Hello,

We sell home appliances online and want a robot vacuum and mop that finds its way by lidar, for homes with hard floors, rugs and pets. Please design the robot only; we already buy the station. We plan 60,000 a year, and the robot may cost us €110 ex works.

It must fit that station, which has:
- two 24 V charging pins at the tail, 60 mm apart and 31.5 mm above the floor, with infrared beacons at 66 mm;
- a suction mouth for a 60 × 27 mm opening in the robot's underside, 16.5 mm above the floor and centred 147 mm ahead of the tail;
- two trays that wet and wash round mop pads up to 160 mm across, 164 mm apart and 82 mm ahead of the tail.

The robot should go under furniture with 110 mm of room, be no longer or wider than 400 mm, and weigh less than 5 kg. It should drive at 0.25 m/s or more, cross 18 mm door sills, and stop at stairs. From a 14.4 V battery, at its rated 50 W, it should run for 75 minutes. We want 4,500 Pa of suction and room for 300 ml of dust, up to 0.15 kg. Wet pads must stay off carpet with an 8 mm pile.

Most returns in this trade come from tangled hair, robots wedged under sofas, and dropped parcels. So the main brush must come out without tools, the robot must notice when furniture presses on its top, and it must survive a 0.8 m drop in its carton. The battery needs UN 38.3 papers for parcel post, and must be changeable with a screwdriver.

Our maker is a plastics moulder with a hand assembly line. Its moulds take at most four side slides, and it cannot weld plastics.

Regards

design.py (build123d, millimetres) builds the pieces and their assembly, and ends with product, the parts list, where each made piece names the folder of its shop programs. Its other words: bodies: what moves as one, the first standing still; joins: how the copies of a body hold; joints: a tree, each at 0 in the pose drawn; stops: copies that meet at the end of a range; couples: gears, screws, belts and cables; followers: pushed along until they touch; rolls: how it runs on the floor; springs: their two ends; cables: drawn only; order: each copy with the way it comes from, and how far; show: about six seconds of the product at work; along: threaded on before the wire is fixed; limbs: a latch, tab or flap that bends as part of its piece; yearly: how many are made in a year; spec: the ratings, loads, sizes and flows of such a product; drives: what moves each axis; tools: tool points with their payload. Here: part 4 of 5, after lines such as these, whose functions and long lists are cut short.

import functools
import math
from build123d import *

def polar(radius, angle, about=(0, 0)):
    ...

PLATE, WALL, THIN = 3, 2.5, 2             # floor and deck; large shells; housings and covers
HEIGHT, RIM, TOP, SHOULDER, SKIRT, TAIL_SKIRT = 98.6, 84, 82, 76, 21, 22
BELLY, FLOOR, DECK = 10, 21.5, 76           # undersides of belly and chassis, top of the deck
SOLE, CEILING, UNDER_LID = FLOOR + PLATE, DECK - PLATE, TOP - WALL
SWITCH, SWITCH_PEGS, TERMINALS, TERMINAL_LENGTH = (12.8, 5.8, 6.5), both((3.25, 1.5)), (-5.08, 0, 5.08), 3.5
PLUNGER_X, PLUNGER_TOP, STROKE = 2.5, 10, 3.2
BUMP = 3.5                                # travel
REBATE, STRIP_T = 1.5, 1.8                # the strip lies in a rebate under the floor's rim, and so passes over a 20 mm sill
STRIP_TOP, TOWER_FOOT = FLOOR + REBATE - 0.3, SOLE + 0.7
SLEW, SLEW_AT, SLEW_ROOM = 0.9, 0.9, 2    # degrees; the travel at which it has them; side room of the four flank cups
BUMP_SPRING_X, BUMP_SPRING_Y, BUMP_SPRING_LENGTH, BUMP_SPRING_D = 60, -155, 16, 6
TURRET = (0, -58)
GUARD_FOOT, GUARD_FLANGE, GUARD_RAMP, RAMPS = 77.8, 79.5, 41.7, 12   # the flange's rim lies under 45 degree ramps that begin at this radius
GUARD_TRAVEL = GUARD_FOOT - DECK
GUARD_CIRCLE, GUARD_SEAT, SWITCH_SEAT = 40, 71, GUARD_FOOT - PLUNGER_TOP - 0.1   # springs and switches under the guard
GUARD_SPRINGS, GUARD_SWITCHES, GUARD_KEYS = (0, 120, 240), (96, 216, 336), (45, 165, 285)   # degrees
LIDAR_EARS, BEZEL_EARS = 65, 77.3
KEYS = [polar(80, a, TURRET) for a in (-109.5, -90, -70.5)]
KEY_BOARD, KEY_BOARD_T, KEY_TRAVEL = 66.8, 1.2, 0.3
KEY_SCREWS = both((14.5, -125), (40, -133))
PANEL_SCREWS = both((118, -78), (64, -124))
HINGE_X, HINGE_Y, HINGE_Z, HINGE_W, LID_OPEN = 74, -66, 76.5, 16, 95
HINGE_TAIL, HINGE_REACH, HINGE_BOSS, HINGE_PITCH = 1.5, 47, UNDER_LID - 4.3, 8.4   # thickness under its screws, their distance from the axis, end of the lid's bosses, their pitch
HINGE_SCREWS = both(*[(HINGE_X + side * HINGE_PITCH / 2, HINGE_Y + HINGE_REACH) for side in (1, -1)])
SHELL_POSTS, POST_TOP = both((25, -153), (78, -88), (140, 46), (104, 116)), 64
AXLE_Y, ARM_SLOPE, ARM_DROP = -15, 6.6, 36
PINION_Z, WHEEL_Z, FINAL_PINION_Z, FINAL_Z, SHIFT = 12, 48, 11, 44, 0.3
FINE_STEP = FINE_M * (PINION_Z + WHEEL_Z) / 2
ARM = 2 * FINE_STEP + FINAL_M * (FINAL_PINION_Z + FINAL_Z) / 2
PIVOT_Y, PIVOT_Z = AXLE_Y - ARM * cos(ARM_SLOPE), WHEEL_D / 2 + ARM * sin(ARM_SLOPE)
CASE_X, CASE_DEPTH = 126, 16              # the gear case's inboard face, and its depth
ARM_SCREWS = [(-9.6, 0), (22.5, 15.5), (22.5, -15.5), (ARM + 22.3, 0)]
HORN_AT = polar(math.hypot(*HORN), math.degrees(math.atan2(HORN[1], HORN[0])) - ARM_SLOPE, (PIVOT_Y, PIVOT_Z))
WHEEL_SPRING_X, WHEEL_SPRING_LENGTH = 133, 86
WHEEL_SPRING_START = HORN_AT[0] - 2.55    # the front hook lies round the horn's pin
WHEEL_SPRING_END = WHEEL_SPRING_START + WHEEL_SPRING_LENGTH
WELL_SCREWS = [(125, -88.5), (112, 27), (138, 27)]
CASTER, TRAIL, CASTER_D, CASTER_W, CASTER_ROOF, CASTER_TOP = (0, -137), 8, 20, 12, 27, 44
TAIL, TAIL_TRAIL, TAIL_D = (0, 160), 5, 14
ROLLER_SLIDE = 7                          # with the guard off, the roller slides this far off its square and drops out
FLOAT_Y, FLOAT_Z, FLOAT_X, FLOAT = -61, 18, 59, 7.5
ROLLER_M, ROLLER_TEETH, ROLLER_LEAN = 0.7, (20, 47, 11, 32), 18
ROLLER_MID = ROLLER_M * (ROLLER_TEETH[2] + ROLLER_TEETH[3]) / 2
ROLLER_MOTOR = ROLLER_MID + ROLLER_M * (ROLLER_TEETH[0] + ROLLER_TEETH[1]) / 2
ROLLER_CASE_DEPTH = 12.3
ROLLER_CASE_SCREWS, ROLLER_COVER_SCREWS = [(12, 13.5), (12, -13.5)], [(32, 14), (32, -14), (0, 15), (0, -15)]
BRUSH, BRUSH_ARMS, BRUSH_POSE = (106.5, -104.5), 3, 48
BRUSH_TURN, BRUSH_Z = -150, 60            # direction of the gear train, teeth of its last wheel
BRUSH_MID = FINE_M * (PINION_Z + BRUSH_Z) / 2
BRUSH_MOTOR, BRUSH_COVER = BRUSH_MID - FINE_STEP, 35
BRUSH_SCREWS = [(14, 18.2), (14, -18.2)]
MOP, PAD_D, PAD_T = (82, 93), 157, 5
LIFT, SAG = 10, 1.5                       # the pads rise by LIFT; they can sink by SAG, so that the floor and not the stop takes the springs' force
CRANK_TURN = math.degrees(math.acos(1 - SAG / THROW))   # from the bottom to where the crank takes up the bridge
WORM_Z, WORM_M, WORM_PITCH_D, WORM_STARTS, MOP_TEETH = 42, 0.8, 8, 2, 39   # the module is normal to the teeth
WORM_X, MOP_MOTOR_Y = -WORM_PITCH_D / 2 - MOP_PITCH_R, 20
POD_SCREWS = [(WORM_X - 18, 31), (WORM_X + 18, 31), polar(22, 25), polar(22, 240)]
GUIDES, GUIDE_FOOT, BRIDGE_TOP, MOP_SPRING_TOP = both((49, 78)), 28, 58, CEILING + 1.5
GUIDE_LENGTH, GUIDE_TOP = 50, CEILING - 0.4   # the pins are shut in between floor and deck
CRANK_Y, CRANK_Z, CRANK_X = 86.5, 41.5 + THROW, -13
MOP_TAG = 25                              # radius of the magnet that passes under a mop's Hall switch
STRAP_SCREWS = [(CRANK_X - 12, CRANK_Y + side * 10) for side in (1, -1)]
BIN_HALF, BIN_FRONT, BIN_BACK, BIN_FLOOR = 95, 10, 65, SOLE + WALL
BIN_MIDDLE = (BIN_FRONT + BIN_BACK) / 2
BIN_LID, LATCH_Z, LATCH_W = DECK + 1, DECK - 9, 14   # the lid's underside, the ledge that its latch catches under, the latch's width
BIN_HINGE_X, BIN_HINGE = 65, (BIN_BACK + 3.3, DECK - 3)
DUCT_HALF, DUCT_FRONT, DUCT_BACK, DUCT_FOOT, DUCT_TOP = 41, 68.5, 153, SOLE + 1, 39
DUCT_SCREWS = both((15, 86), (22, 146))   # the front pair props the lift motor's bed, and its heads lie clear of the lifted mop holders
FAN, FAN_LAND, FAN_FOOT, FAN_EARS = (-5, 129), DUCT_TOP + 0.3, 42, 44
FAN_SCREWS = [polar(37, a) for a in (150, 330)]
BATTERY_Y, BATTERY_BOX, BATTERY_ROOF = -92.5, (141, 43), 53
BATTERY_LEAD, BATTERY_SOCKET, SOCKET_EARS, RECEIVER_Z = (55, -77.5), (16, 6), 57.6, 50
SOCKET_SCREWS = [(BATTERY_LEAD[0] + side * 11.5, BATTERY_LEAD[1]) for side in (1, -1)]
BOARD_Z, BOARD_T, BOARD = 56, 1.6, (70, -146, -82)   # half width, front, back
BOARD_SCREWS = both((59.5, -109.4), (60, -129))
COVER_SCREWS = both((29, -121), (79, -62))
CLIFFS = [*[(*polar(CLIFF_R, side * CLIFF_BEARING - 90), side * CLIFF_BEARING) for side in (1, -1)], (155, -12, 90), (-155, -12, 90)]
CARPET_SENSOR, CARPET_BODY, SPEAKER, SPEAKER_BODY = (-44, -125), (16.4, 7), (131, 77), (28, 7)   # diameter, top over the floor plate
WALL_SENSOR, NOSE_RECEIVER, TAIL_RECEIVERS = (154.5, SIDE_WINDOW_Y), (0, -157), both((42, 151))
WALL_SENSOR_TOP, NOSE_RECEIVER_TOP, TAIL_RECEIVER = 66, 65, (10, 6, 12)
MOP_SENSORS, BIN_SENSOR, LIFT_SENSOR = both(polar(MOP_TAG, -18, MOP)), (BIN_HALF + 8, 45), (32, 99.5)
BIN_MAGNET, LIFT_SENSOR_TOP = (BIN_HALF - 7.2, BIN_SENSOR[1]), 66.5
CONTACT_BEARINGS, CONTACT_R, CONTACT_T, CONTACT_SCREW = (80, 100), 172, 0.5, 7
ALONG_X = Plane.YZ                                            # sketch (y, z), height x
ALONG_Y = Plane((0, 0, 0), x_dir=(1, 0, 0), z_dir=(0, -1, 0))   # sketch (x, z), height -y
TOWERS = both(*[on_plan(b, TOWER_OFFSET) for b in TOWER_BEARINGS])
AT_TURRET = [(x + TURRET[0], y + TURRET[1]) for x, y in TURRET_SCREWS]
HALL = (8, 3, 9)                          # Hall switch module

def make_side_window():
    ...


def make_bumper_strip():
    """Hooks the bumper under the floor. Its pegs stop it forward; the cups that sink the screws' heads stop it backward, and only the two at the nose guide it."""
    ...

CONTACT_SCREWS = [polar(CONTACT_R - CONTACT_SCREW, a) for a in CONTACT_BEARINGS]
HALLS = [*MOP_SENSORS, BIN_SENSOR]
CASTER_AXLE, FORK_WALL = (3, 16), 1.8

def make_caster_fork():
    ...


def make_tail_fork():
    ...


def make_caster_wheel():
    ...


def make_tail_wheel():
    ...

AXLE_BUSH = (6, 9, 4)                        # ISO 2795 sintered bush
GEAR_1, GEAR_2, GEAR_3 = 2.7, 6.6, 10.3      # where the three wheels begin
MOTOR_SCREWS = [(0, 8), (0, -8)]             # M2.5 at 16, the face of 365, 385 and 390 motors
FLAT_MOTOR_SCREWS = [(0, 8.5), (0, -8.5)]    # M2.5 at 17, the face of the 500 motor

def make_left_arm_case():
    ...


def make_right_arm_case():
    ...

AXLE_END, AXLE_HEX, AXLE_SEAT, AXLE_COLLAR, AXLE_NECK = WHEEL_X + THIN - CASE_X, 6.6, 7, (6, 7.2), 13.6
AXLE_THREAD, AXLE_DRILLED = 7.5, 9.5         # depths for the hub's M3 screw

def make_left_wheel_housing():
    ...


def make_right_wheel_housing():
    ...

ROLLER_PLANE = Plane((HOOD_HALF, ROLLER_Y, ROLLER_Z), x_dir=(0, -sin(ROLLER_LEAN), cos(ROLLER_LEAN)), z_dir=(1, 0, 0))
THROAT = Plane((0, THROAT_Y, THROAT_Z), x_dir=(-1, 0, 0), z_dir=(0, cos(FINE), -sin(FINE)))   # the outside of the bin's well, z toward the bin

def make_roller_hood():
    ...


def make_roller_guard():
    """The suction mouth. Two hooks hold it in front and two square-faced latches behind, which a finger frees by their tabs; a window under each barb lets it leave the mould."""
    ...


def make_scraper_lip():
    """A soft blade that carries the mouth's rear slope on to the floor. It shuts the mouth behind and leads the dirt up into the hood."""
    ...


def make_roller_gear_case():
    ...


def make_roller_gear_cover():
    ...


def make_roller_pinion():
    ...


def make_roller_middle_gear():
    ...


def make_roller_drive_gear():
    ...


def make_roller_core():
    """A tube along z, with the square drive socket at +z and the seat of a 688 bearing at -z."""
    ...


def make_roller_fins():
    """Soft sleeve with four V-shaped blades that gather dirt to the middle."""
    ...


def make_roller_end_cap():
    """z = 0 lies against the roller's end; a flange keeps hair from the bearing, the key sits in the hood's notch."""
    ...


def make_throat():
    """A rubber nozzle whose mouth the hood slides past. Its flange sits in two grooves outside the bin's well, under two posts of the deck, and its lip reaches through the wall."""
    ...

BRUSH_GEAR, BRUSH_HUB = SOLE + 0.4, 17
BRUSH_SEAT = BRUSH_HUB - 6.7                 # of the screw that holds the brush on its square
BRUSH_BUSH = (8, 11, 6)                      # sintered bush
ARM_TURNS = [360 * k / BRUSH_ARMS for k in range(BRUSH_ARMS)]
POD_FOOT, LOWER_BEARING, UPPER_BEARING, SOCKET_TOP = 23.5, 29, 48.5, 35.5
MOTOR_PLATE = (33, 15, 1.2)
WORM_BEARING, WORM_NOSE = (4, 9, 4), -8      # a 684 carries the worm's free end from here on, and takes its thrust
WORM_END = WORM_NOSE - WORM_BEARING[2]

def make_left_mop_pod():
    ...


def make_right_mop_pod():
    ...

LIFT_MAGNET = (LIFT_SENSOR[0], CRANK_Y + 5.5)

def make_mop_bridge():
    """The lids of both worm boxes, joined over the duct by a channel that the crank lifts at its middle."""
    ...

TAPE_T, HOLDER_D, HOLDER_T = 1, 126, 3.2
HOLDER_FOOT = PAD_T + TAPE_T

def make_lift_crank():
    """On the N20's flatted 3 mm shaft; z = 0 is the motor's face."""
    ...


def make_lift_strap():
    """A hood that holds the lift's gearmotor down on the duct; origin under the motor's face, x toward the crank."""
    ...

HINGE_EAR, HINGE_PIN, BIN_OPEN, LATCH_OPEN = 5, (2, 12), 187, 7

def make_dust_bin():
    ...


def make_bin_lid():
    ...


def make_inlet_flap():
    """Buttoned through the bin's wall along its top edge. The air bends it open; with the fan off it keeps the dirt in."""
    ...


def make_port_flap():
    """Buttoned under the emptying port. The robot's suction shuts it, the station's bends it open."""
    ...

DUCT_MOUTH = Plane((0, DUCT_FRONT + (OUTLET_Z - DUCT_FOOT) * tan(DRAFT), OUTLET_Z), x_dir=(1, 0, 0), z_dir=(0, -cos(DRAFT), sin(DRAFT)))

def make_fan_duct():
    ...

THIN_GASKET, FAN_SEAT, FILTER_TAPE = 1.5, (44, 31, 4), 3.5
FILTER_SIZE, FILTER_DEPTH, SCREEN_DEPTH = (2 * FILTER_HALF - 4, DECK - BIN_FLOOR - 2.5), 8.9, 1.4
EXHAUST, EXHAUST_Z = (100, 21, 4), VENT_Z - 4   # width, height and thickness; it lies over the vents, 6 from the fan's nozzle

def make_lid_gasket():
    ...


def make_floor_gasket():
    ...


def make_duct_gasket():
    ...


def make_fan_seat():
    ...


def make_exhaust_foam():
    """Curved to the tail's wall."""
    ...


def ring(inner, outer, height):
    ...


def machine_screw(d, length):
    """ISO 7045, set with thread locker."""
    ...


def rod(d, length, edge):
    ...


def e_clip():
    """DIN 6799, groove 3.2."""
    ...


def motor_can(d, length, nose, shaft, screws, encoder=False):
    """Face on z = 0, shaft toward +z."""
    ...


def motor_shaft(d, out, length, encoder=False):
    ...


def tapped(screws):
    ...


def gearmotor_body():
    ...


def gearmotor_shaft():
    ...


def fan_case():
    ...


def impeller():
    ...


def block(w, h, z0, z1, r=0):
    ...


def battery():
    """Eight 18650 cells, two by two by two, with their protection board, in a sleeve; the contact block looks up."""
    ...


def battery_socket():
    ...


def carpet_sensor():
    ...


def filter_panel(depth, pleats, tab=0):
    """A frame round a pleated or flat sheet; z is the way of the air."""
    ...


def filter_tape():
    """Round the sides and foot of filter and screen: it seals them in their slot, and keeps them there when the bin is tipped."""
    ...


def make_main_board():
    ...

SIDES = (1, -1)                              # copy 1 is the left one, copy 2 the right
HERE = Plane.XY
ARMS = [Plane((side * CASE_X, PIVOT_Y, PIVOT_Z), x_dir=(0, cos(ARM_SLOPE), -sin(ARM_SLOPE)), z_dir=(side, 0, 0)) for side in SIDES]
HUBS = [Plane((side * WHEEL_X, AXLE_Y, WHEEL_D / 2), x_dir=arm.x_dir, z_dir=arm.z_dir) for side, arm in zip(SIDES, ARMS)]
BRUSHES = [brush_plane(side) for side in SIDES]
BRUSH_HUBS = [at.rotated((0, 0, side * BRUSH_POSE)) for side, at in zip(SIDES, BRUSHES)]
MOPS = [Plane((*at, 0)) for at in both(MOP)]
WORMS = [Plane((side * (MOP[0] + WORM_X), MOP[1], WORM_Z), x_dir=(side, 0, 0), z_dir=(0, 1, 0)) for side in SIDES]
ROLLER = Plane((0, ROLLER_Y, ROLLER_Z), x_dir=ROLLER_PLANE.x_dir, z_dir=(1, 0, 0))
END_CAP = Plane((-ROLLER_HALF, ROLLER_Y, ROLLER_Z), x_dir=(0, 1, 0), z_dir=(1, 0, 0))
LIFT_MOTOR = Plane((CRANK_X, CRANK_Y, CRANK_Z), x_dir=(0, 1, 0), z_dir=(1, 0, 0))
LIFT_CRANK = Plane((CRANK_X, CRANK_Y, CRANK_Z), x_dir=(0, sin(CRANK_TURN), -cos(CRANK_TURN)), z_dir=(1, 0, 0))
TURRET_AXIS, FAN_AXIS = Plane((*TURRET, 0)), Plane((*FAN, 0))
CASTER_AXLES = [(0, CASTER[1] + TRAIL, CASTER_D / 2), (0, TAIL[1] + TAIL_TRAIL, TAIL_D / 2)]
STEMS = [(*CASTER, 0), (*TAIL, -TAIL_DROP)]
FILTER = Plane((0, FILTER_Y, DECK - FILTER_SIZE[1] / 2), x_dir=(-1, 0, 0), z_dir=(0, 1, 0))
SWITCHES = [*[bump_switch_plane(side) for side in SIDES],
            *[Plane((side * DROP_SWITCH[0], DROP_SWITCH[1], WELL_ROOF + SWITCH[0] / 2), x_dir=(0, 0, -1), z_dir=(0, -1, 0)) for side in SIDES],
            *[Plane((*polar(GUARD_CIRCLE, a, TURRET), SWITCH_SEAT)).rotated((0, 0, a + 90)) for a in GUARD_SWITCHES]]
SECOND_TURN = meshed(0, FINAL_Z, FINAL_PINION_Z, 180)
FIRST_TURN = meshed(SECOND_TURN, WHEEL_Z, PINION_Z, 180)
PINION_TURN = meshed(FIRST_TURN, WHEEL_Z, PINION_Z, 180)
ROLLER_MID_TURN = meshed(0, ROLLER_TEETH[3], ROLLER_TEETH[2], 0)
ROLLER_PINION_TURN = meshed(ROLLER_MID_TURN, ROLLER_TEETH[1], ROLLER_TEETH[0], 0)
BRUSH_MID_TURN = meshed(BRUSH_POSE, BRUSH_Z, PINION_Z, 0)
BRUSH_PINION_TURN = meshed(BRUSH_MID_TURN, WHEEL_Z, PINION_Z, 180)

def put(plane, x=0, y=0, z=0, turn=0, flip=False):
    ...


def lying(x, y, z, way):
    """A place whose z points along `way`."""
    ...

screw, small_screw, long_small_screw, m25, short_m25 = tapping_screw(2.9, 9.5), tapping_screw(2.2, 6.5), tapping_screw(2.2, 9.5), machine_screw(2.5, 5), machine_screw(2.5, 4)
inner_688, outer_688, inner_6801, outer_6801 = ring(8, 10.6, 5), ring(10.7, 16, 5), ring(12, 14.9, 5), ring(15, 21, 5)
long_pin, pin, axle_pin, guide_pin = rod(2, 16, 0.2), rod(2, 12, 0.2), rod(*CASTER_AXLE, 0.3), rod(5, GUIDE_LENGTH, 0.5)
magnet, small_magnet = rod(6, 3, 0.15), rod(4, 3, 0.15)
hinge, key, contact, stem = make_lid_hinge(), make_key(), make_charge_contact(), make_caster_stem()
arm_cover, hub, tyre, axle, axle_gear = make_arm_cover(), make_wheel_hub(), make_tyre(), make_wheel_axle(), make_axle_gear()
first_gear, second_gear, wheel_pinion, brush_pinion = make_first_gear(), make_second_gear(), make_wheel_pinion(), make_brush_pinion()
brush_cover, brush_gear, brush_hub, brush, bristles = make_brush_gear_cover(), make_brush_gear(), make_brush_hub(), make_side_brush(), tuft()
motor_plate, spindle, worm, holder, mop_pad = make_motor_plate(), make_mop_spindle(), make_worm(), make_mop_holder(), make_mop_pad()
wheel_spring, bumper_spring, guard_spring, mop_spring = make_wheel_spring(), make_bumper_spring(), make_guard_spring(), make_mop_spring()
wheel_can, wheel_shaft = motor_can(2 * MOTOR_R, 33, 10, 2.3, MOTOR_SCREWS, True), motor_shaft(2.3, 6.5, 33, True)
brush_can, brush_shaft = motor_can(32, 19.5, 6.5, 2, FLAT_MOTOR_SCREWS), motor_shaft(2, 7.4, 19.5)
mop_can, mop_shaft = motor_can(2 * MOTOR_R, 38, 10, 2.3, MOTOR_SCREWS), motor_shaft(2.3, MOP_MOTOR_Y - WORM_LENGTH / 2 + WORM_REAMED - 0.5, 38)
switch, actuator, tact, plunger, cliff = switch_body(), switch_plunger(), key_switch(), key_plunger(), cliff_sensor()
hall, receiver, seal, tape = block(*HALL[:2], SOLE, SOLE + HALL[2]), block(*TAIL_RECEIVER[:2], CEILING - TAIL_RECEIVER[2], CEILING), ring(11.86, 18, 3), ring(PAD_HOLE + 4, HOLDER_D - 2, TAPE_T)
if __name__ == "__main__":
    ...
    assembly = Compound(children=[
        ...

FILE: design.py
        put(HERE) * make_side_window(),  # Side window-1
        put(HERE) * make_bumper_strip(),  # Bumper strip-1
        *[lying(side * BUMP_SPRING_X, BUMP_SPRING_Y, SOLE + BUMP_SPRING_D / 2, (0, 1, 0)) * bumper_spring for side in SIDES],  # Bumper spring
        *[put(at) * switch for at in SWITCHES],  # Microswitch
        *[put(at) * actuator for at in SWITCHES],  # Switch plunger
        put(HERE) * make_left_wheel_housing(),  # Left wheel housing-1
        put(HERE) * make_right_wheel_housing(),  # Right wheel housing-1
        put(ARMS[0]) * make_left_arm_case(),  # Left arm case-1
        put(ARMS[1]) * make_right_arm_case(),  # Right arm case-1
        *[put(arm) * arm_cover for arm in ARMS],  # Arm cover
        *[put(arm, ARM, z=CASE_DEPTH + THIN - AXLE_BUSH[2]) * ring(*AXLE_BUSH) for arm in ARMS],  # Axle bush
        *[put(arm) * wheel_can for arm in ARMS],  # Wheel motor
        *[put(arm) * wheel_shaft for arm in ARMS],  # Wheel rotor
        *[put(arm, z=GEAR_1 - 0.4, turn=PINION_TURN) * wheel_pinion for arm in ARMS],  # Wheel pinion
        *[put(arm, FINE_STEP, z=GEAR_1, turn=FIRST_TURN) * first_gear for arm in ARMS],  # First gear
        *[put(arm, 2 * FINE_STEP, z=GEAR_2, turn=SECOND_TURN) * second_gear for arm in ARMS],  # Second gear
        *[put(arm, ARM) * axle for arm in ARMS],  # Wheel axle
        *[put(arm, ARM) * axle_gear for arm in ARMS],  # Axle gear
        *[put(arm, k * FINE_STEP, z=1) * long_pin for arm in ARMS for k in (1, 2)],  # Arm pin
        *[put(arm, ARM, z=1) * inner_688 for arm in ARMS],  # Small bearing inner
        *[put(arm, ARM, z=1) * outer_688 for arm in ARMS],  # Small bearing outer
        *[put(at) * hub for at in HUBS],  # Wheel hub
        *[put(at) * tyre for at in HUBS],  # Tyre
        *[put(ALONG_Y, side * WHEEL_SPRING_X, HORN_AT[1], -WHEEL_SPRING_START, 90, True) * wheel_spring for side in SIDES],  # Wheel spring
        put(HERE, *CASTER) * make_caster_fork(),  # Caster fork-1
        *[put(HERE, *at) * stem for at in STEMS],  # Caster stem
        *[put(HERE, x, y, z + CASTER_TOP + 0.22) * e_clip() for x, y, z in STEMS],  # Caster clip
        put(HERE, *TAIL) * make_tail_fork(),  # Tail fork-1
        put(ALONG_X, *CASTER_AXLES[0][1:]) * make_caster_wheel(),  # Caster wheel-1
        put(ALONG_X, *CASTER_AXLES[1][1:]) * make_tail_wheel(),  # Tail wheel-1
        *[put(ALONG_X, y, z, -CASTER_AXLE[1] / 2) * axle_pin for x, y, z in CASTER_AXLES],  # Caster axle
        put(HERE) * make_roller_hood(),  # Roller hood-1
        put(HERE) * make_roller_guard(),  # Roller guard-1
        put(HERE) * make_scraper_lip(),  # Scraper lip-1
        put(THROAT) * make_throat(),  # Throat-1
        put(ROLLER_PLANE) * make_roller_gear_case(),  # Roller gear case-1
        put(ROLLER_PLANE) * make_roller_gear_cover(),  # Roller gear cover-1
        put(ROLLER_PLANE, ROLLER_MOTOR) * motor_can(28.8, 47, 10, 2.3, MOTOR_SCREWS),  # Roller motor-1
        put(ROLLER_PLANE, ROLLER_MOTOR) * motor_shaft(2.3, 11.8, 47),  # Roller rotor-1
        put(ROLLER_PLANE, ROLLER_MOTOR, z=8, turn=ROLLER_PINION_TURN) * make_roller_pinion(),  # Roller pinion-1
        put(ROLLER_PLANE, ROLLER_MID, z=11.5, turn=ROLLER_MID_TURN, flip=True) * make_roller_middle_gear(),  # Roller middle gear-1
        put(ROLLER_PLANE) * make_roller_drive_gear(),  # Roller drive gear-1
        put(ROLLER_PLANE, ROLLER_MID, z=1) * pin,  # Gear pin-1
        *[at * inner_688 for at in (put(ROLLER_PLANE, z=-3), put(END_CAP))],  # Small bearing inner
        *[at * outer_688 for at in (put(ROLLER_PLANE, z=-3), put(END_CAP))],  # Small bearing outer
        put(ROLLER) * make_roller_core(),  # Roller core-1
        put(ROLLER) * make_roller_fins(),  # Roller fins-1
        put(END_CAP) * make_roller_end_cap(),  # Roller end cap-1
        *[put(at) * brush_cover for at in BRUSHES],  # Brush gear cover
        *[put(at, BRUSH_MOTOR, z=BRUSH_COVER + THIN, flip=True) * brush_can for at in BRUSHES],  # Brush motor
        *[put(at, BRUSH_MOTOR, z=BRUSH_COVER + THIN, flip=True) * brush_shaft for at in BRUSHES],  # Brush rotor
        *[put(at, BRUSH_MOTOR, z=SOLE + 5.1, turn=BRUSH_PINION_TURN) * brush_pinion for at in BRUSHES],  # Brush pinion
        *[put(at, BRUSH_MID, z=SOLE + 8.2, turn=BRUSH_MID_TURN, flip=True) * first_gear for at in BRUSHES],  # First gear
        *[put(at, BRUSH_MID, z=SOLE - 1.6) * pin for at in BRUSHES],  # Gear pin
        *[put(at, z=BRUSH_HUB + 0.5) * ring(*BRUSH_BUSH) for at in BRUSHES],  # Brush bush
        *[put(at) * brush_gear for at in BRUSH_HUBS],  # Brush gear
        *[put(at) * brush_hub for at in BRUSH_HUBS],  # Brush hub
        *[put(at) * brush for at in BRUSH_HUBS],  # Side brush
        *[put(at, turn=turn) * bristles for at in BRUSH_HUBS for turn in ARM_TURNS],  # Bristle tuft
        put(HERE) * make_mop_bridge(),  # Mop bridge-1
        put(MOPS[0]) * make_left_mop_pod(),  # Left mop pod-1
        put(MOPS[1]) * make_right_mop_pod(),  # Right mop pod-1
        *[put(at, turn=90 + 90 * side) * spindle for side, at in zip(SIDES, MOPS)],  # Mop spindle
        *[put(at) * worm for at in WORMS],  # Worm
        *[put(at, z=WORM_END) * ring(WORM_BEARING[0], 5.6, WORM_BEARING[2]) for at in WORMS],  # Worm bearing inner
        *[put(at, z=WORM_END) * ring(5.7, *WORM_BEARING[1:]) for at in WORMS],  # Worm bearing outer
        *[put(at, z=MOP_MOTOR_Y, flip=True) * motor_plate for at in WORMS],  # Motor plate
        *[put(at, z=MOP_MOTOR_Y, turn=90, flip=True) * mop_can for at in WORMS],  # Mop motor
        *[put(at, z=MOP_MOTOR_Y, flip=True) * mop_shaft for at in WORMS],  # Mop rotor
        *[put(at, z=UPPER_BEARING) * inner_688 for at in MOPS],  # Small bearing inner
        *[put(at, z=UPPER_BEARING) * outer_688 for at in MOPS],  # Small bearing outer
        *[put(at, z=LOWER_BEARING) * inner_6801 for at in MOPS],  # Spindle bearing inner
        *[put(at, z=LOWER_BEARING) * outer_6801 for at in MOPS],  # Spindle bearing outer
        *[put(at, z=POD_FOOT) * seal for at in MOPS],  # Lip seal
        *[put(at, z=SOCKET_TOP) * magnet for at in MOPS],  # Spindle magnet
        *[put(at, z=SOCKET_TOP - 5) * rod(5, 5, 0.15) for at in MOPS],  # Holder magnet
        *[put(at) * holder for at in MOPS],  # Mop holder
        *[put(at, MOP_TAG, z=HOLDER_FOOT + HOLDER_T - 2) * magnet for at in MOPS],  # Tag magnet
        *[put(at, z=PAD_T) * tape for at in MOPS],  # Hook tape
        *[put(at) * mop_pad for at in MOPS],  # Mop pad
        *[put(HERE, *at, GUIDE_TOP - GUIDE_LENGTH) * guide_pin for at in GUIDES],  # Guide pin
        *[put(HERE, *at, BRIDGE_TOP) * mop_spring for at in GUIDES],  # Mop spring
        put(LIFT_MOTOR) * gearmotor_body(),  # Lift motor-1
        put(LIFT_CRANK) * gearmotor_shaft(),  # Lift shaft-1
        put(LIFT_CRANK) * make_lift_crank(),  # Lift crank-1
        put(HERE, CRANK_X, CRANK_Y) * make_lift_strap(),  # Lift strap-1
        put(HERE, *LIFT_MAGNET, BRIDGE_TOP - WALL - 3) * small_magnet,  # Lift magnet-1
        put(HERE, *LIFT_SENSOR) * block(*HALL[:2], DUCT_TOP, LIFT_SENSOR_TOP),  # Lift sensor-1
        put(HERE) * make_dust_bin(),  # Dust bin-1
        put(HERE) * make_bin_lid(),  # Bin lid-1
        *[put(ALONG_X, *BIN_HINGE, side * BIN_HINGE_X - HINGE_PIN[1] / 2) * pin for side in SIDES],  # Hinge pin
        put(HERE, 0, BIN_MIDDLE, BIN_LID - THIN_GASKET) * make_lid_gasket(),  # Lid gasket-1
        put(HERE) * make_inlet_flap(),  # Inlet flap-1
        put(HERE) * make_port_flap(),  # Port flap-1
        put(HERE, *BIN_MAGNET, BIN_FLOOR) * magnet,  # Bin magnet-1
        put(FILTER) * filter_panel(FILTER_DEPTH, 36),  # Filter-1
        put(FILTER, z=-SCREEN_DEPTH - 0.1) * filter_panel(SCREEN_DEPTH, 1, 6),  # Screen-1
        put(FILTER) * filter_tape(),  # Filter tape-1
        put(HERE) * make_fan_duct(),  # Fan duct-1
        put(DUCT_MOUTH) * make_duct_gasket(),  # Duct gasket-1
        put(HERE, 0, (DUCT_FRONT + DUCT_BACK) / 2, SOLE) * make_floor_gasket(),  # Floor gasket-1
        put(FAN_AXIS, z=FAN_LAND) * make_fan_seat(),  # Fan seat-1
        put(FAN_AXIS) * fan_case(),  # Fan-1
        put(FAN_AXIS) * impeller(),  # Impeller-1
        put(HERE, z=EXHAUST_Z) * make_exhaust_foam(),  # Exhaust foam-1
        put(HERE, 0, BATTERY_Y) * battery(),  # Battery-1
        put(HERE) * battery_socket(),  # Battery socket-1
        put(HERE, z=BOARD_Z) * make_main_board(),  # Main board-1
        *[put(HERE, *polar(CONTACT_R, a), SOLE, a) * contact for a in CONTACT_BEARINGS],  # Charge contact
        *[put(HERE, x, y, turn=turn) * cliff for x, y, turn in CLIFFS],  # Cliff sensor
        put(HERE, *CARPET_SENSOR) * carpet_sensor(),  # Carpet sensor-1
        put(HERE, *WALL_SENSOR) * block(7, 12, SOLE, WALL_SENSOR_TOP),  # Wall sensor-1
        put(HERE, *NOSE_RECEIVER) * block(36, 8, RECEIVER_Z, NOSE_RECEIVER_TOP),  # Nose receivers-1
        *[put(HERE, *at) * receiver for at in TAIL_RECEIVERS],  # Tail receiver
        *[put(HERE, *at, turn=90) * hall for at in HALLS],  # Hall switch
        put(HERE, *SPEAKER, SOLE + 1) * rod(SPEAKER_BODY[0], SPEAKER_BODY[1] - 1, 0.1),  # Speaker-1
        *[put(HERE, *at, POST_TOP - THIN, flip=True) * screw for at in SHELL_POSTS],  # Shell screw
        *[put(HERE, *at, FLOOR - THIN, flip=True) * screw for at in COVER_SCREWS],  # Cover screw
        *[put(HERE, *at, TOWER_FOOT - STRIP_T, flip=True) * screw for at in TOWERS],  # Strip screw
        *[put(HERE, side * x, y, PIVOT_Z + THIN) * screw for side in SIDES for x, y in WELL_SCREWS],  # Housing screw
        *[put(HERE, *at, SOCKET_EARS + 1.2) * small_screw for at in SOCKET_SCREWS],  # Socket screw
        *[put(at, flip=True) * machine_screw(3, 8) for at in HUBS],  # Hub screw
        *[put(arm, *at, CASE_DEPTH + THIN) * small_screw for arm in ARMS for at in ARM_SCREWS],  # Arm screw
        *[put(arm, *at, THIN) * m25 for arm in ARMS for at in MOTOR_SCREWS],  # Motor screw
        *[put(ROLLER_PLANE, ROLLER_MOTOR + x, y, THIN) * m25 for x, y in MOTOR_SCREWS],  # Motor screw
        *[put(at, BRUSH_MOTOR + x, y, BRUSH_COVER, flip=True) * m25 for at in BRUSHES for x, y in FLAT_MOTOR_SCREWS],  # Motor screw
        *[put(at, y, x, MOP_MOTOR_Y - MOTOR_PLATE[2], flip=True) * short_m25 for at in WORMS for x, y in MOTOR_SCREWS],  # Plate screw
        *[put(ROLLER_PLANE, *at, THIN) * small_screw for at in ROLLER_CASE_SCREWS],  # Roller screw
        *[put(ROLLER_PLANE, *at, ROLLER_CASE_DEPTH + THIN) * small_screw for at in ROLLER_COVER_SCREWS],  # Roller screw
        *[put(on, *at, BRUSH_COVER + THIN) * small_screw for on in BRUSHES for at in BRUSH_SCREWS],  # Brush cover screw
        *[put(at, z=BRUSH_SEAT, flip=True) * small_screw for at in BRUSHES],  # Brush screw
        *[put(on, side * x, y, WORM_Z + THIN) * long_small_screw for side, on in zip(SIDES, MOPS) for x, y in POD_SCREWS],  # Pod screw
        *[put(HERE, *at, CRANK_Z - 1.4) * small_screw for at in STRAP_SCREWS],  # Strap screw
        *[put(HERE, *at, FLOOR, flip=True) * long_small_screw for at in DUCT_SCREWS],  # Duct screw
        *[put(FAN_AXIS, *at, FAN_EARS + THIN) * small_screw for at in FAN_SCREWS],  # Fan screw
        *[put(HERE, *at, BOARD_Z + BOARD_T) * small_screw for at in BOARD_SCREWS],  # Board screw
        *[put(HERE, *at, KEY_BOARD, flip=True) * small_screw for at in KEY_SCREWS],  # Key board screw
        *[put(HERE, *at, SOLE + CONTACT_T) * small_screw for at in CONTACT_SCREWS],  # Contact screw
        *[put(HERE, *at, CEILING, flip=True) * small_screw for at in PANEL_SCREWS],  # Panel screw
        *[put(HERE, *at, HINGE_BOSS - HINGE_TAIL, flip=True) * small_screw for at in HINGE_SCREWS],  # Hinge screw
        *[put(HERE, *at, BEZEL_EARS) * small_screw for at in AT_TURRET],  # Bezel screw
        *[put(HERE, *at, LIDAR_EARS - THIN, flip=True) * small_screw for at in AT_TURRET],  # Lidar screw
    ])


# ---------------------------------------------------------------- product

def made(material, finish, *names, **words):
    return {name: {"folder": name.lower().replace(" ", "_"), "material": material, "finish": finish, **words} for name in names}


def bought(what, *names, **words):
    return {name: {"bought": what, **words} for name in names}


def unit(what, **parts):
    """A bought unit that moves: its fixed and its moving part."""
    return {name.replace("_", " "): {"bought": what, **words} for name, words in parts.items()}


def copies(name, first, last=None):
    return [f"{name}-{k}" for k in range(first, (last or first) + 1)]


def each(k, *names):
    return [f"{name}-{k}" for name in names]


WHITE, GREY, DARK, IVORY = "#f6f6f8 plastic", "#c9ccd0 plastic", "#2b2d30 plastic", "#efe9da plastic"
STEEL = {"material": "steel", "finish": "zinc steel"}
MODULE = {"material": "ABS", "finish": DARK}
PIECES = {
    **made("ABS", WHITE, "Chassis", "Bottom cover", "Upper shell", "Front panel", "Lid", "Bumper", "Bumper strip", "Mop holder"),
    **made("ABS", "#c4c5c8 paint", "Front rim", "Rear rim"),
    **made("ABS", "#e6e4e4 paint", "Bezel"),
    **made("aluminium 5052-H32", "aluminium", "Turret cap"),
    **made("PC", WHITE, "Key", "Lid hinge", "Turret guard"),
    **made("PC", "#0c0c0e plastic", "Front window", "Side window", "Tail window"),
    **made("ABS", GREY, "Left wheel housing", "Right wheel housing", "Arm cover", "Wheel hub", "Roller hood", "Roller guard",
           "Roller gear case", "Roller gear cover", "Brush gear cover", "Mop bridge", "Left mop pod", "Right mop pod", "Lift strap", "Fan duct"),
    **made("acetal (POM)", IVORY, "Wheel pinion", "Second gear", "Brush pinion", "Brush gear", "Roller pinion", "Roller drive gear", "Roller end cap", "Lift crank"),
    **made("PA6", IVORY, "First gear", "Axle gear", "Roller middle gear", "Mop spindle"),
    **made("PP", "#d4d5d8 plastic", "Brush hub"),
    **made("TPE", "#e4e5e8 rubber", "Side brush"),
    **made("PA6-GF30", DARK, "Left arm case", "Right arm case"),
    **made("PA6", GREY, "Caster fork", "Tail fork"),

    **made("acetal (POM)", DARK, "Caster wheel", "Tail wheel"),
    **made("TPU", "#3a3c40 rubber", "Tyre"),
    **made("PP", DARK, "Roller core"),
    **made("TPE", "#55606c rubber", "Roller fins", "Scraper lip"),
    **made("rubber EPDM", "black rubber", "Throat", "Duct gasket"),
    **made("silicone", "#8a8d92 rubber", "Port flap", "Inlet flap"),
    **made("foam", "#303030 foam", "Lid gasket", "Floor gasket", "Fan seat", "Exhaust foam"),   # the seals have closed cells, the exhaust foam open ones
    **made("fabric", "#a3aeb8 felt", "Mop pad"),
    **made("ABS", "clear", "Dust bin", "Bin lid"),   # the clear grade is MABS
    **made("cold-heading steel C10C", "nickel", "Caster stem"),
    **made("cold-heading steel C10C", "nickel", "Wheel axle",
           threads=[{"male": False, "d": 3, "pitch": 0.5, "from": [0, 0, AXLE_END], "to": [0, 0, AXLE_END + AXLE_THREAD]}]),
    **made("galvanised steel DX51D", "zinc steel", "Motor plate"),
    **made("brass C360", "brass", "Worm"),
    **made("brass C260", "nickel", "Charge contact"),
    **made("spring steel", "zinc steel", "Wheel spring", "Bumper spring", "Guard spring"),
    **made("stainless steel 304", "stainless steel", "Mop spring"),
    **made("FR4", "green", "Main board", "Key board"),
    **unit("RS-365 DC motor 14.4 V 6300 rpm with knurled shaft and Hall encoder", Wheel_motor={**STEEL, "grams": 66, "threads": tapped(MOTOR_SCREWS)}, Wheel_rotor=STEEL),
    **unit("RS-390 DC motor 12 V 8900 rpm with knurled shaft", Roller_motor={**STEEL, "grams": 106, "threads": tapped(MOTOR_SCREWS)}, Roller_rotor=STEEL),
    **unit("RF-500 DC motor 12 V 5600 rpm with knurled shaft", Brush_motor={**STEEL, "grams": 45, "threads": tapped(FLAT_MOTOR_SCREWS)}, Brush_rotor=STEEL),
    **unit("RS-385 DC motor 14.4 V 7200 rpm", Mop_motor={**STEEL, "grams": 79, "threads": tapped(MOTOR_SCREWS)}, Mop_rotor=STEEL),
    **unit("N20 DC motor 12 V with 298:1 gearhead", Lift_motor={**STEEL, "grams": 9}, Lift_shaft={**STEEL, "grams": 1}),
    **unit("brushless fan motor 14.4 V 32 W 32000 rpm 5000 Pa with scroll and driver", Fan={**MODULE, "grams": 145}, Impeller={**MODULE, "grams": 30}),
    **unit("360 degree lidar 8 m 5 V 2 W with motor", Lidar_base={**MODULE, "grams": 110}, Lidar_head={"material": "ABS", "finish": "#d9620f plastic", "grams": 60}),
    **unit("plunger microswitch 12.8 x 5.8 x 6.5, stroke 3.2, trips at 0.8, 30 V 0.1 A, spring return", Microswitch={**MODULE, "grams": 0.7}, Switch_plunger={**MODULE, "grams": 0.05}),
    **unit("tactile switch 6 x 6 x 4.3, 24 V 50 mA, spring return", Key_switch={**MODULE, "grams": 0.2}, Key_plunger={**MODULE, "grams": 0.05}),
    **bought("lithium-ion battery pack 14.4 V 5200 mAh 4S2P 20 A with protection board, thermistor and contact block", "Battery", material="PVC", finish="#2f62b8 plastic", grams=410),
    **bought("five-way blade socket for a battery pack, 20 A", "Battery socket", **MODULE, grams=3),
    **bought("infrared cliff sensor module 3.3 V", "Cliff sensor", **MODULE, grams=3),
    **bought("ultrasonic carpet sensor 300 kHz 3.3 V", "Carpet sensor", **MODULE, grams=6),
    **bought("time-of-flight wall sensor module 3.3 V", "Wall sensor", **MODULE, grams=6),
    **bought("four-way infrared docking receiver module 3.3 V", "Nose receivers", **MODULE, grams=7),
    **bought("infrared docking receiver module 3.3 V", "Tail receiver", **MODULE, grams=2),
    **bought("Hall switch module 3.3 V, trips at 1.5 mT", "Hall switch", **MODULE, grams=1),
    **bought("twin Hall switch module 3.3 V", "Lift sensor", **MODULE, grams=2),
    **bought("boxed speaker 28 mm 8 ohm 1 W", "Speaker", **MODULE, grams=9),
    **bought("pleated H11 filter panel 92 x 46.5 x 9", "Filter", material="ABS", finish="white plastic", grams=16),
    **bought("nylon mesh screen 92 x 46.5 with pull tab", "Screen", material="PA6", finish=GREY, grams=4),
    **bought("self-adhesive soft foam tape 3.5 x 10", "Filter tape", material="foam", finish="#303030 foam", grams=0.5),
    **bought("clear nylon bristles 0.15, in a tuft of 2 x 46 with a fused root", "Bristle tuft", material="PA6", finish="clear", grams=0.1),
    **bought("hook-and-loop ring 124 mm, hook side self-adhesive, loop side sew-on", "Hook tape", material="PA6", finish=GREY, grams=12),
    **bought("lip seal 12 x 18 x 3 NBR", "Lip seal", material="rubber NBR", finish="black rubber", grams=1),
    **bought("sintered bronze bush 6 x 9 x 4", "Axle bush", material="sintered bronze", finish="bronze"),
    **bought("sintered bronze bush 8 x 11 x 6", "Brush bush", material="sintered bronze", finish="bronze"),
    **bought("BEARING 688", "Small bearing inner", "Small bearing outer"),
    **bought("BEARING 684", "Worm bearing inner", "Worm bearing outer"),
    **bought("BEARING 6801", "Spindle bearing inner", "Spindle bearing outer"),
    **bought("MAGNET 6x3", "Lid magnet", "Spindle magnet", "Tag magnet", "Bin magnet"),
    **bought("MAGNET 5x5", "Holder magnet"), **bought("MAGNET 4x3", "Lift magnet"),
    **bought("ISO2338 2x16", "Arm pin"), **bought("ISO2338 2x12", "Gear pin"), **bought("ISO2338 5x50", "Guide pin"),
    **bought("steel hinge pin 2 x 12, knurled at one end", "Hinge pin", material="steel", grams=0.3),
    **bought("ISO2338 3x16", "Caster axle"),
    **bought("DIN6799 3.2", "Caster clip"),
    **bought("ISO7045 M2.5x5", "Motor screw"), **bought("ISO7045 M2.5x4", "Plate screw"), **bought("ISO7045 M3x8", "Hub screw"),
    **bought("TAPPING 2.9x9.5", "Shell screw", "Cover screw", "Strip screw", "Housing screw"),
    **bought("TAPPING 2.2x9.5", "Pod screw", "Duct screw"),
    **bought("TAPPING 2.2x6.5", "Arm screw", "Roller screw", "Brush cover screw", "Brush screw", "Strap screw", "Fan screw", "Board screw", "Key board screw",
             "Contact screw", "Panel screw", "Bezel screw", "Lidar screw", "Socket screw", "Hinge screw"),
}

X, Y, Z = [1, 0, 0], [0, 1, 0], [0, 0, 1]
UP, DOWN, AHEAD = Z, [0, 0, -1], [0, -1, 0]


def at(plane, x=0, y=0, z=0):
    return [round(v, 3) for v in plane.from_local_coords((x, y, z))]


def hinge_joint(name, on, point, axis, **words):
    return {"name": name, "type": "hinge", "on": on, "moves": name, "at": list(point), "axis": axis, **words}


def slide_joint(name, on, point, axis, travel, **words):
    return {"name": name, "type": "slide", "on": on, "moves": name, "at": list(point), "axis": axis, "range": [0, travel], **words}


def gears(follows, drive, ratio, *between):
    return {"follows": follows, "drive": drive, "ratio": ratio, "between": list(between)}


def drive(joint, by, rated, peak, rpm, **words):
    return {"joint": joint, "by": by, "rated": rated, "peak": peak, "speed": 6 * rpm, **words}


def step(names, way=None, travel=20, **words):
    names = [names] if isinstance(names, str) else names
    return {"put": names, **({"from": list(way), "travel": travel} if way else {}), **words}


def group(name, *steps):
    return {"group": name, "steps": list(steps)}


def bearing(k, kind="Small"):
    return each(k, f"{kind} bearing inner", f"{kind} bearing outer")


BODIES = {
    "chassis": ["Chassis-1"],
    "bumper": [*each(1, "Bumper", "Front rim", "Front window", "Side window", "Bumper strip"), *copies("Strip screw", 1, 6)],
    "lid": [*each(1, "Lid", "Lid magnet"), *copies("Lid hinge", 1, 2), *copies("Hinge screw", 1, 4)],
    "bin": [*each(1, "Dust bin", "Inlet flap", "Port flap", "Bin magnet", "Filter", "Screen", "Filter tape"), *copies("Hinge pin", 1, 2)],
    "bin lid": each(1, "Bin lid", "Lid gasket"),
    "turret guard": each(1, "Turret guard", "Turret cap"),
    "lidar": ["Lidar head-1"],
    "fan": ["Impeller-1"],
    "caster swivel": each(1, "Caster fork", "Caster stem", "Caster clip", "Caster axle"),
    "caster wheel": ["Caster wheel-1"],
    "tail swivel": ["Tail fork-1", *each(2, "Caster stem", "Caster clip", "Caster axle")],
    "tail wheel": ["Tail wheel-1"],
    "roller float": [*each(1, "Roller hood", "Roller guard", "Scraper lip", "Roller gear case", "Roller gear cover", "Roller motor", "Roller end cap", "Gear pin"),
                     "Small bearing outer-3", "Small bearing inner-4", *copies("Motor screw", 5, 6), *copies("Roller screw", 1, 6)],
    "roller": [*each(1, "Roller core", "Roller fins", "Roller drive gear"), "Small bearing inner-3", "Small bearing outer-4"],
    "roller middle gear": ["Roller middle gear-1"],
    "roller rotor": each(1, "Roller rotor", "Roller pinion"),
    "lift crank": each(1, "Lift shaft", "Lift crank"),
    "mop lift": [*each(1, "Mop bridge", "Left mop pod", "Right mop pod", "Lift magnet"), *copies("Pod screw", 1, 8), *copies("Small bearing outer", 5, 6),
                 *copies("Motor plate", 1, 2), *copies("Plate screw", 1, 4), *copies("Worm bearing outer", 1, 2),
                 *each(1, "Mop motor", "Spindle bearing outer", "Lip seal"), *each(2, "Mop motor", "Spindle bearing outer", "Lip seal")],
}
JOINTS = [
    slide_joint("bumper", "chassis", (0, TOWERS[0][1], SOLE), Y, BUMP, type="turn-slide", about=Z, range={"slide": [0, BUMP], "turn": [-SLEW, SLEW]}, after={"bumper.slide": SLEW_AT}),
    hinge_joint("lid", "chassis", (0, HINGE_Y, HINGE_Z), X, range=[0, LID_OPEN], holds_by="hand"),
    slide_joint("bin", "chassis", (0, BIN_MIDDLE, SOLE), Z, 70, comes_out=True, holds_by="hand", after={"lid": LID_OPEN}),
    hinge_joint("bin lid", "bin", (0, *BIN_HINGE), [-1, 0, 0], range=[0, BIN_OPEN], holds_by="hand", after={"lid": LID_OPEN, "bin": 70, "bin latch": LATCH_OPEN}),
    slide_joint("turret guard", "chassis", (*TURRET, GUARD_FOOT), DOWN, GUARD_TRAVEL),
    hinge_joint("lidar", "chassis", (*TURRET, CEILING), Z),
    hinge_joint("fan", "chassis", (*FAN, FAN_FOOT + 20), Z),
    hinge_joint("caster swivel", "chassis", (*CASTER, CASTER_ROOF), Z),
    hinge_joint("caster wheel", "caster swivel", CASTER_AXLES[0], X),
    hinge_joint("tail swivel", "chassis", (*TAIL, FLOOR), Z),
    hinge_joint("tail wheel", "tail swivel", CASTER_AXLES[1], X),
    hinge_joint("roller float", "chassis", (0, FLOAT_Y, FLOAT_Z), X, range=[0, FLOAT]),
    hinge_joint("roller", "roller float", at(ROLLER), X),
    hinge_joint("roller middle gear", "roller float", at(ROLLER_PLANE, ROLLER_MID), X),
    hinge_joint("roller rotor", "roller float", at(ROLLER_PLANE, ROLLER_MOTOR), X),
    hinge_joint("lift crank", "chassis", at(LIFT_CRANK), X, range=[-CRANK_TURN, 180 - CRANK_TURN]),
    slide_joint("mop lift", "chassis", (0, GUIDES[0][1], WORM_Z), Z, LIFT, range=[-SAG, LIFT], lifted=True),   # the pads sink only where the floor does
]
STOPS = [
    {"joint": "bumper.slide", "at": 0, "between": ["Bumper strip-1", "Chassis-1"]}, {"joint": "bumper.slide", "at": BUMP, "between": ["Bumper strip-1", "Chassis-1"]},
    {"joint": "lid", "at": 0, "between": ["Lid-1", "Upper shell-1"]}, {"joint": "lid", "at": LID_OPEN, "between": ["Lid hinge-1", "Upper shell-1"]},
    {"joint": "bin", "at": 0, "between": ["Dust bin-1", "Chassis-1"]}, {"joint": "bin lid", "at": 0, "between": ["Lid gasket-1", "Dust bin-1"]},
    {"joint": "turret guard", "at": 0, "between": ["Turret guard-1", "Bezel-1"]}, {"joint": "turret guard", "at": GUARD_TRAVEL, "between": ["Turret guard-1", "Upper shell-1"]},
    {"joint": "roller float", "at": 0, "between": ["Roller hood-1", "Chassis-1"]}, {"joint": "roller float", "at": FLOAT, "between": ["Roller hood-1", "Chassis-1"]},
    {"joint": "mop lift", "at": -SAG, "between": ["Mop bridge-1", "Chassis-1"]},
]
COUPLES = [
    gears("roller middle gear", "roller", -ROLLER_TEETH[3] / ROLLER_TEETH[2], "Roller middle gear-1", "Roller drive gear-1"),
    gears("roller rotor", "roller middle gear", -ROLLER_TEETH[1] / ROLLER_TEETH[0], "Roller pinion-1", "Roller middle gear-1"),
]
# Ratings at the joint: the motor's rated torque, and its torque at stall or at its driver's limit, times the ratio, times the gears' efficiency.
DRIVES = [
    drive("roller", each(1, "Roller motor", "Roller rotor"), 0.08, 0.2, 1300),
    drive("lift crank", each(1, "Lift motor", "Lift shaft"), 0.12, 0.3, 30),
    drive("lidar", each(1, "Lidar base", "Lidar head"), 0.004, 0.02, 360),
    drive("fan", each(1, "Fan", "Impeller"), 0.007, 0.012, 32000),
]
JOINS = [
    ["Front rim-1", "Bumper-1", "glue"], ["Rear rim-1", "Upper shell-1", "glue"], ["Turret cap-1", "Turret guard-1", "glue"],
    ["Front window-1", "Bumper-1", "glue"], ["Side window-1", "Bumper-1", "glue"], ["Tail window-1", "Upper shell-1", "glue"],
    ["Lid magnet-1", "Lid-1", "glue"], ["Lid magnet-2", "Upper shell-1", "glue"], ["Lift magnet-1", "Mop bridge-1", "glue"], ["Bin magnet-1", "Dust bin-1", "glue"],
    ["Caster stem-1", "Caster fork-1", "press"], ["Caster stem-2", "Tail fork-1", "press"], ["Caster axle-1", "Caster fork-1", "snap"], ["Caster axle-2", "Tail fork-1", "snap"],
    ["Roller fins-1", "Roller core-1", "overmould"], ["Roller guard-1", "Roller hood-1", "snap"], ["Scraper lip-1", "Roller guard-1", "overmould"], ["Roller pinion-1", "Roller rotor-1", "press"],
    ["Gear pin-1", "Roller gear case-1", "press"], ["Small bearing outer-3", "Roller gear case-1", "press"], ["Small bearing inner-3", "Roller drive gear-1", "press"],
    ["Small bearing outer-4", "Roller core-1", "press"], ["Small bearing inner-4", "Roller end cap-1", "press"],
    ["Floor gasket-1", "Chassis-1", "glue"],
    *[[name, "Chassis-1", "snap"] for name in (*each(1, "Carpet sensor", "Speaker"), *copies("Cliff sensor", 1, 4), *copies("Hall switch", 1, 3), *copies("Microswitch", 1, 2))],
    ["Lift crank-1", "Lift shaft-1", "press"], *[[name, "Dust bin-1", "press"] for name in copies("Hinge pin", 1, 2)],
    ["Filter tape-1", "Filter-1", "glue"], ["Filter tape-1", "Screen-1", "glue"],
    ["Lid gasket-1", "Bin lid-1", "glue"], ["Inlet flap-1", "Dust bin-1", "snap"], ["Port flap-1", "Dust bin-1", "snap"],
    ["Duct gasket-1", "Fan duct-1", "glue"], ["Fan seat-1", "Fan duct-1", "glue"], ["Exhaust foam-1", "Upper shell-1", "glue"],
    *[[name, "Chassis-1", "press"] for name in (*copies("Guide pin", 1, 2), *copies("Gear pin", 2, 3))],
    *[[name, "Upper shell-1", "press"] for name in copies("Microswitch", 5, 7)], *[[name, "Upper shell-1", "snap"] for name in copies("Tail receiver", 1, 2)],
]
SPRINGS = [{"copy": f"Guard spring-{k}", "from": ["chassis", [*polar(GUARD_CIRCLE, a, TURRET), GUARD_SEAT]], "to": ["turret guard", [*polar(GUARD_CIRCLE, a, TURRET), GUARD_FOOT]]}
           for k, a in enumerate(GUARD_SPRINGS, 1)]
FOLLOWERS = [{"joint": "mop lift", "between": ["Mop bridge-1", "Lift crank-1"], "toward": -1}]
MODULES = []

for k, (plane, presser) in enumerate(zip(SWITCHES, ["Bumper-1"] * 2 + ["Left arm case-1", "Right arm case-1"] + ["Turret guard-1"] * 3), 1):
    BODIES[f"switch {k}"] = each(k, "Switch plunger")
    JOINTS.append(slide_joint(f"switch {k}", "chassis", at(plane, PLUNGER_X, 0, SWITCH[2]), [round(-v, 3) for v in plane.z_dir], STROKE))
    FOLLOWERS.append({"joint": f"switch {k}", "between": [f"Switch plunger-{k}", presser], "toward": -1})

for k, point in enumerate(KEYS, 1):
    BODIES[f"key {k}"] = each(k, "Key", "Key plunger")   # the key only stands on the plunger, and is captive under the panel
    JOINTS.append(slide_joint(f"key {k}", "chassis", (*point, TOP), DOWN, KEY_TRAVEL, holds_by=each(k, "Key switch", "Key plunger")))
    STOPS += [{"joint": f"key {k}", "at": end, "between": each(k, "Key plunger", "Key switch")} for end in (0, KEY_TRAVEL)]
    JOINS.append([f"Key switch-{k}", "Key board-1", "solder"])

for k, (side, name) in enumerate(zip(SIDES, ("left", "right")), 1):
    arm, well, hand = ARMS[k - 1], BRUSHES[k - 1], name.title()
    case, housing, pod = f"{hand} arm case-1", f"{hand} wheel housing-1", f"{hand} mop pod-1"
    pins, motor_screws, arm_screws = copies("Arm pin", 2 * k - 1, 2 * k), copies("Motor screw", 2 * k - 1, 2 * k), copies("Arm screw", 4 * k - 3, 4 * k)
    outward, inward, tufts = [side, 0, 0], [-side, 0, 0], copies("Bristle tuft", BRUSH_ARMS * (k - 1) + 1, BRUSH_ARMS * k)
    BODIES.update({
        f"{name} arm": [case, *each(k, "Arm cover", "Axle bush", "Wheel motor", "Small bearing outer"), *pins, *motor_screws, *arm_screws],
        f"{name} wheel": each(k, "Wheel hub", "Tyre", "Wheel axle", "Axle gear", "Hub screw", "Small bearing inner"),
        f"{name} second gear": each(k, "Second gear"), f"{name} first gear": each(k, "First gear"), f"{name} wheel rotor": each(k, "Wheel rotor", "Wheel pinion"),
        f"{name} brush": [*each(k, "Brush hub", "Side brush", "Brush gear", "Brush screw"), *tufts],
        f"{name} brush gear": each(k + 2, "First gear"), f"{name} brush rotor": each(k, "Brush rotor", "Brush pinion"),
        f"{name} mop": [*each(k, "Mop spindle", "Spindle bearing inner", "Spindle magnet", "Holder magnet", "Tag magnet", "Mop holder", "Hook tape", "Mop pad"), f"Small bearing inner-{k + 4}"],
        f"{name} worm": each(k, "Mop rotor", "Worm", "Worm bearing inner")})
    JOINTS += [
        hinge_joint(f"{name} arm", "chassis", at(arm), [-1, 0, 0], range=[0, ARM_DROP], lifted=True),
        hinge_joint(f"{name} wheel", f"{name} arm", at(HUBS[k - 1]), X),
        hinge_joint(f"{name} second gear", f"{name} arm", at(arm, 2 * FINE_STEP), X),
        hinge_joint(f"{name} first gear", f"{name} arm", at(arm, FINE_STEP), X),
        hinge_joint(f"{name} wheel rotor", f"{name} arm", at(arm), X),
        hinge_joint(f"{name} brush", "chassis", at(well, z=FLOOR), Z),
        hinge_joint(f"{name} brush gear", "chassis", at(well, BRUSH_MID, z=SOLE), Z),
        hinge_joint(f"{name} brush rotor", "chassis", at(well, BRUSH_MOTOR, z=BRUSH_COVER), Z),
        hinge_joint(f"{name} mop", "mop lift", at(MOPS[k - 1], z=WORM_Z), Z),
        hinge_joint(f"{name} worm", "mop lift", at(WORMS[k - 1]), Y)]
    STOPS += [{"joint": f"{name} arm", "at": end, "between": [case, housing]} for end in (0, ARM_DROP)]
    COUPLES += [
        gears(f"{name} second gear", f"{name} wheel", -FINAL_Z / FINAL_PINION_Z, *each(k, "Second gear", "Axle gear")),
        gears(f"{name} first gear", f"{name} second gear", -WHEEL_Z / PINION_Z, *each(k, "First gear", "Second gear")),
        gears(f"{name} wheel rotor", f"{name} first gear", -WHEEL_Z / PINION_Z, *each(k, "Wheel pinion", "First gear")),
        gears(f"{name} brush gear", f"{name} brush", -BRUSH_Z / PINION_Z, f"First gear-{k + 2}", f"Brush gear-{k}"),
        gears(f"{name} brush rotor", f"{name} brush gear", -WHEEL_Z / PINION_Z, f"Brush pinion-{k}", f"First gear-{k + 2}"),
        gears(f"{name} worm", f"{name} mop", side * MOP_TEETH / WORM_STARTS, *each(k, "Worm", "Mop spindle"))]
    DRIVES += [drive(f"{name} wheel", each(k, "Wheel motor", "Wheel rotor"), 0.25, 1.1, 82),
               drive(f"{name} brush", each(k, "Brush motor", "Brush rotor"), 0.03, 0.12, 230),
               drive(f"{name} mop", each(k, "Mop motor", "Mop rotor"), 0.15, 0.32, 302)]
    JOINS += [
        [f"Tyre-{k}", f"Wheel hub-{k}", "overmould"], *[[f"Side brush-{k}", insert, "overmould"] for insert in (f"Brush hub-{k}", *tufts)],
        *[[pin_name, case, "press"] for pin_name in pins], [f"Small bearing outer-{k}", case, "press"], *[[part, f"Wheel axle-{k}", "press"] for part in each(k, "Small bearing inner", "Axle gear")],
        [f"Axle bush-{k}", f"Arm cover-{k}", "press"], [f"Brush bush-{k}", "Chassis-1", "press"],
        [f"Wheel pinion-{k}", f"Wheel rotor-{k}", "press"], [f"Brush pinion-{k}", f"Brush rotor-{k}", "press"], [f"Worm-{k}", f"Mop rotor-{k}", "press"],
        [f"Worm bearing inner-{k}", f"Worm-{k}", "press"],
        [f"Lip seal-{k}", pod, "press"], [f"Spindle bearing outer-{k}", pod, "press"], [f"Small bearing outer-{k + 4}", "Mop bridge-1", "press"],
        *[[part, f"Mop spindle-{k}", "press"] for part in (f"Spindle bearing inner-{k}", f"Small bearing inner-{k + 4}")], [f"Spindle magnet-{k}", f"Mop spindle-{k}", "glue"],
        *[[part, f"Mop holder-{k}", "glue"] for part in each(k, "Holder magnet", "Tag magnet")], [f"Holder magnet-{k}", f"Spindle magnet-{k}", "magnet"],
        [f"Hook tape-{k}", f"Mop holder-{k}", "glue"], [f"Mop pad-{k}", f"Hook tape-{k}", "sew"]]
    spring_z = SOLE + BUMP_SPRING_D / 2
    SPRINGS += [
        {"copy": f"Wheel spring-{k}", "from": [f"{name} arm", [side * WHEEL_SPRING_X, WHEEL_SPRING_START, HORN_AT[1]]], "to": ["chassis", [side * WHEEL_SPRING_X, WHEEL_SPRING_END, HORN_AT[1]]]},
        {"copy": f"Bumper spring-{k}", "from": ["bumper", [side * BUMP_SPRING_X, BUMP_SPRING_Y, spring_z]], "to": ["chassis", [side * BUMP_SPRING_X, BUMP_SPRING_Y + BUMP_SPRING_LENGTH, spring_z]]},
        {"copy": f"Mop spring-{k}", "from": ["mop lift", [*GUIDES[k - 1], BRIDGE_TOP]], "to": ["chassis", [*GUIDES[k - 1], MOP_SPRING_TOP]]}]
    MODULES += [
        group(f"{name} wheel motor", step(each(k, "Wheel motor", "Wheel rotor")), step(f"Wheel pinion-{k}", outward)),
        group(f"{name} wheel", step(f"Wheel hub-{k}"), step(f"Tyre-{k}", outward, 30)),
        group(f"{name} arm cover", step(f"Arm cover-{k}"), step(f"Axle bush-{k}", inward)),
        group(f"{name} axle", step(f"Wheel axle-{k}"), step(f"Axle gear-{k}", outward)),
        group(f"{name} arm", step(case), step(f"@{name} wheel motor", inward, 45), step(motor_screws, outward), step(pins, outward), step(bearing(k), outward),
              step(f"First gear-{k}", outward), step(f"Second gear-{k}", outward), step(f"@{name} axle", outward, 30), step(f"@{name} arm cover", outward),
              step(arm_screws, outward), step(f"@{name} wheel", inward, 45), step(f"Hub screw-{k}", inward, 30)),
        group(f"{name} housing", step(housing), step(each(k + 2, "Microswitch", "Switch plunger"), UP)),
        group(f"{name} brush", step(f"Brush hub-{k}"), step(f"Side brush-{k}", UP), step(tufts, DOWN)),
        group(f"{name} brush drive", step(f"Brush gear cover-{k}"), step(each(k, "Brush motor", "Brush rotor"), UP),
              step(copies("Motor screw", 2 * k + 5, 2 * k + 6), DOWN), step(f"Brush pinion-{k}", DOWN)),
        group(f"{name} worm", step(each(k, "Mop motor", "Mop rotor")), step(f"Motor plate-{k}", AHEAD, 30),
              step(copies("Plate screw", 2 * k - 1, 2 * k), AHEAD), step(f"Worm-{k}", AHEAD), step(bearing(k, "Worm"), AHEAD)),
        group(f"{name} spindle", step(f"Mop spindle-{k}"), step(f"Spindle magnet-{k}", DOWN), step(bearing(k + 4), UP), step(f"@{name} worm", inward)),
        group(f"{name} pod", step(pod), step(f"Lip seal-{k}", DOWN), step(bearing(k, "Spindle"), UP), step(f"@{name} spindle", UP, 35)),
        group(f"{name} mop", step(f"Mop holder-{k}"), step(each(k, "Holder magnet", "Tag magnet"), UP), step(f"Hook tape-{k}", DOWN), step(f"Mop pad-{k}", DOWN))]

ORDER = [
    *MODULES,
    group("nose wheel", step("Caster wheel-1"), step("Caster axle-1", X)),
    group("caster", step("Caster fork-1"), step("Caster stem-1", UP), step("@nose wheel", DOWN, 25)),
    group("tail wheel", step("Tail wheel-1"), step("Caster axle-2", X)),
    group("tail caster", step("Tail fork-1"), step("Caster stem-2", UP), step("@tail wheel", DOWN, 25)),
    group("mop unit", step("Mop bridge-1"), step("Lift magnet-1", DOWN), step("@left pod", DOWN, 35), step("@right pod", DOWN, 35), step(copies("Pod screw", 1, 8), UP)),
    group("lift motor", step(each(1, "Lift motor", "Lift shaft")), step("Lift crank-1", X)),
    group("duct", step("Fan duct-1"), step("Duct gasket-1", AHEAD), step(each(1, "Fan seat", "Lift sensor"), UP), step("@lift motor", UP), step("Lift strap-1", UP),
          step(copies("Strap screw", 1, 2), UP), step(each(1, "Fan", "Impeller"), UP, 35), step(copies("Fan screw", 1, 2), UP, 30)),
    group("roller gear case", step("Roller gear case-1"), step(each(1, "Roller motor", "Roller rotor"), [-1, 0, 0]), step(copies("Motor screw", 5, 6), X),
          step("Roller pinion-1", X), step("Gear pin-1", X), step(bearing(3), X), step("Roller drive gear-1", X, 30)),
    group("roller", step("Roller core-1"), step("Roller fins-1", X, 170), step(bearing(4), [-1, 0, 0]), step("Roller end cap-1", [-1, 0, 0])),
    group("mouth", step("Roller guard-1"), step("Scraper lip-1", DOWN, 10)),
    group("roller module", step("Roller hood-1"), step("@roller gear case", X, 60), step(copies("Roller screw", 1, 2), X),
          step("Roller middle gear-1", X), step("Roller gear cover-1", X), step(copies("Roller screw", 3, 6), X),
          step("@roller", path=[[-ROLLER_SLIDE, 0, 0], [0, 0, -50]]), step("@mouth", DOWN, 25)),
    group("guard", step("Turret guard-1"), step("Turret cap-1", UP)),
    group("lid", step("Lid-1"), step([*copies("Lid hinge", 1, 2), "Lid magnet-1"], DOWN), step(copies("Hinge screw", 1, 4), DOWN)),
    group("keys", step("Key board-1"), *[step(each(k, "Key switch", "Key plunger"), UP) for k in (1, 2, 3)]),
    group("top", step("Upper shell-1"), step(["Rear rim-1", "Lid magnet-2"], UP), step("Tail window-1", path=[[0, -3, 0], [0, 0, -60]]),
          step("Exhaust foam-1", path=[[0, -3, 0], [0, 0, -45]]), step(copies("Tail receiver", 1, 2), DOWN, 60),
          *[step(each(k, "Microswitch", "Switch plunger"), UP) for k in (5, 6, 7)], step(copies("Guard spring", 1, 3), UP),
          step("@guard", UP, 30), step("Bezel-1", UP, 30), step(copies("Bezel screw", 1, 4), UP), step(each(1, "Lidar base", "Lidar head"), DOWN, 80),
          step(copies("Lidar screw", 1, 4), DOWN), step("@keys", DOWN, 60), step(copies("Key board screw", 1, 4), DOWN), step(copies("Key", 1, 3), UP),
          step("@lid", UP, 40), step("Front panel-1", UP, 30), step(copies("Panel screw", 1, 4), DOWN)),
    group("bumper", step("Bumper-1"), step("Front rim-1", UP), step("Front window-1", Y), step("Side window-1", [-1, 0, 0])),
    group("bin lid", step("Bin lid-1"), step("Lid gasket-1", DOWN)),
    group("filter", step("Filter-1"), step("Screen-1", AHEAD), step("Filter tape-1", DOWN, 55)),
    group("bin", step("Dust bin-1"), step("Port flap-1", DOWN), step("Inlet flap-1", path=[[0, 5, 0], [0, 0, 55]]), step("Bin magnet-1", UP, 55),
          step("@filter", UP, 55), step("@bin lid", UP), step("Hinge pin-1", X, 15), step("Hinge pin-2", [-1, 0, 0], 15)),
    step("Chassis-1"), step(copies("Brush bush", 1, 2), DOWN),
    step([*copies("Cliff sensor", 1, 4), *copies("Hall switch", 1, 3), *copies("Charge contact", 1, 2), *copies("Guide pin", 1, 2), *copies("Gear pin", 2, 3),
          *copies("Brush gear", 1, 2), *each(1, "Carpet sensor", "Wall sensor", "Nose receivers", "Speaker", "Throat", "Floor gasket")], UP, 60),
    step(copies("Contact screw", 1, 2), UP), *[step(each(k, "Microswitch", "Switch plunger"), UP, 60) for k in (1, 2)],
    step("@caster", DOWN, 40), step("Caster clip-1", [-1, 0, 0], 10), step("@tail caster", DOWN, 40), step("Caster clip-2", [-1, 0, 0], 10),
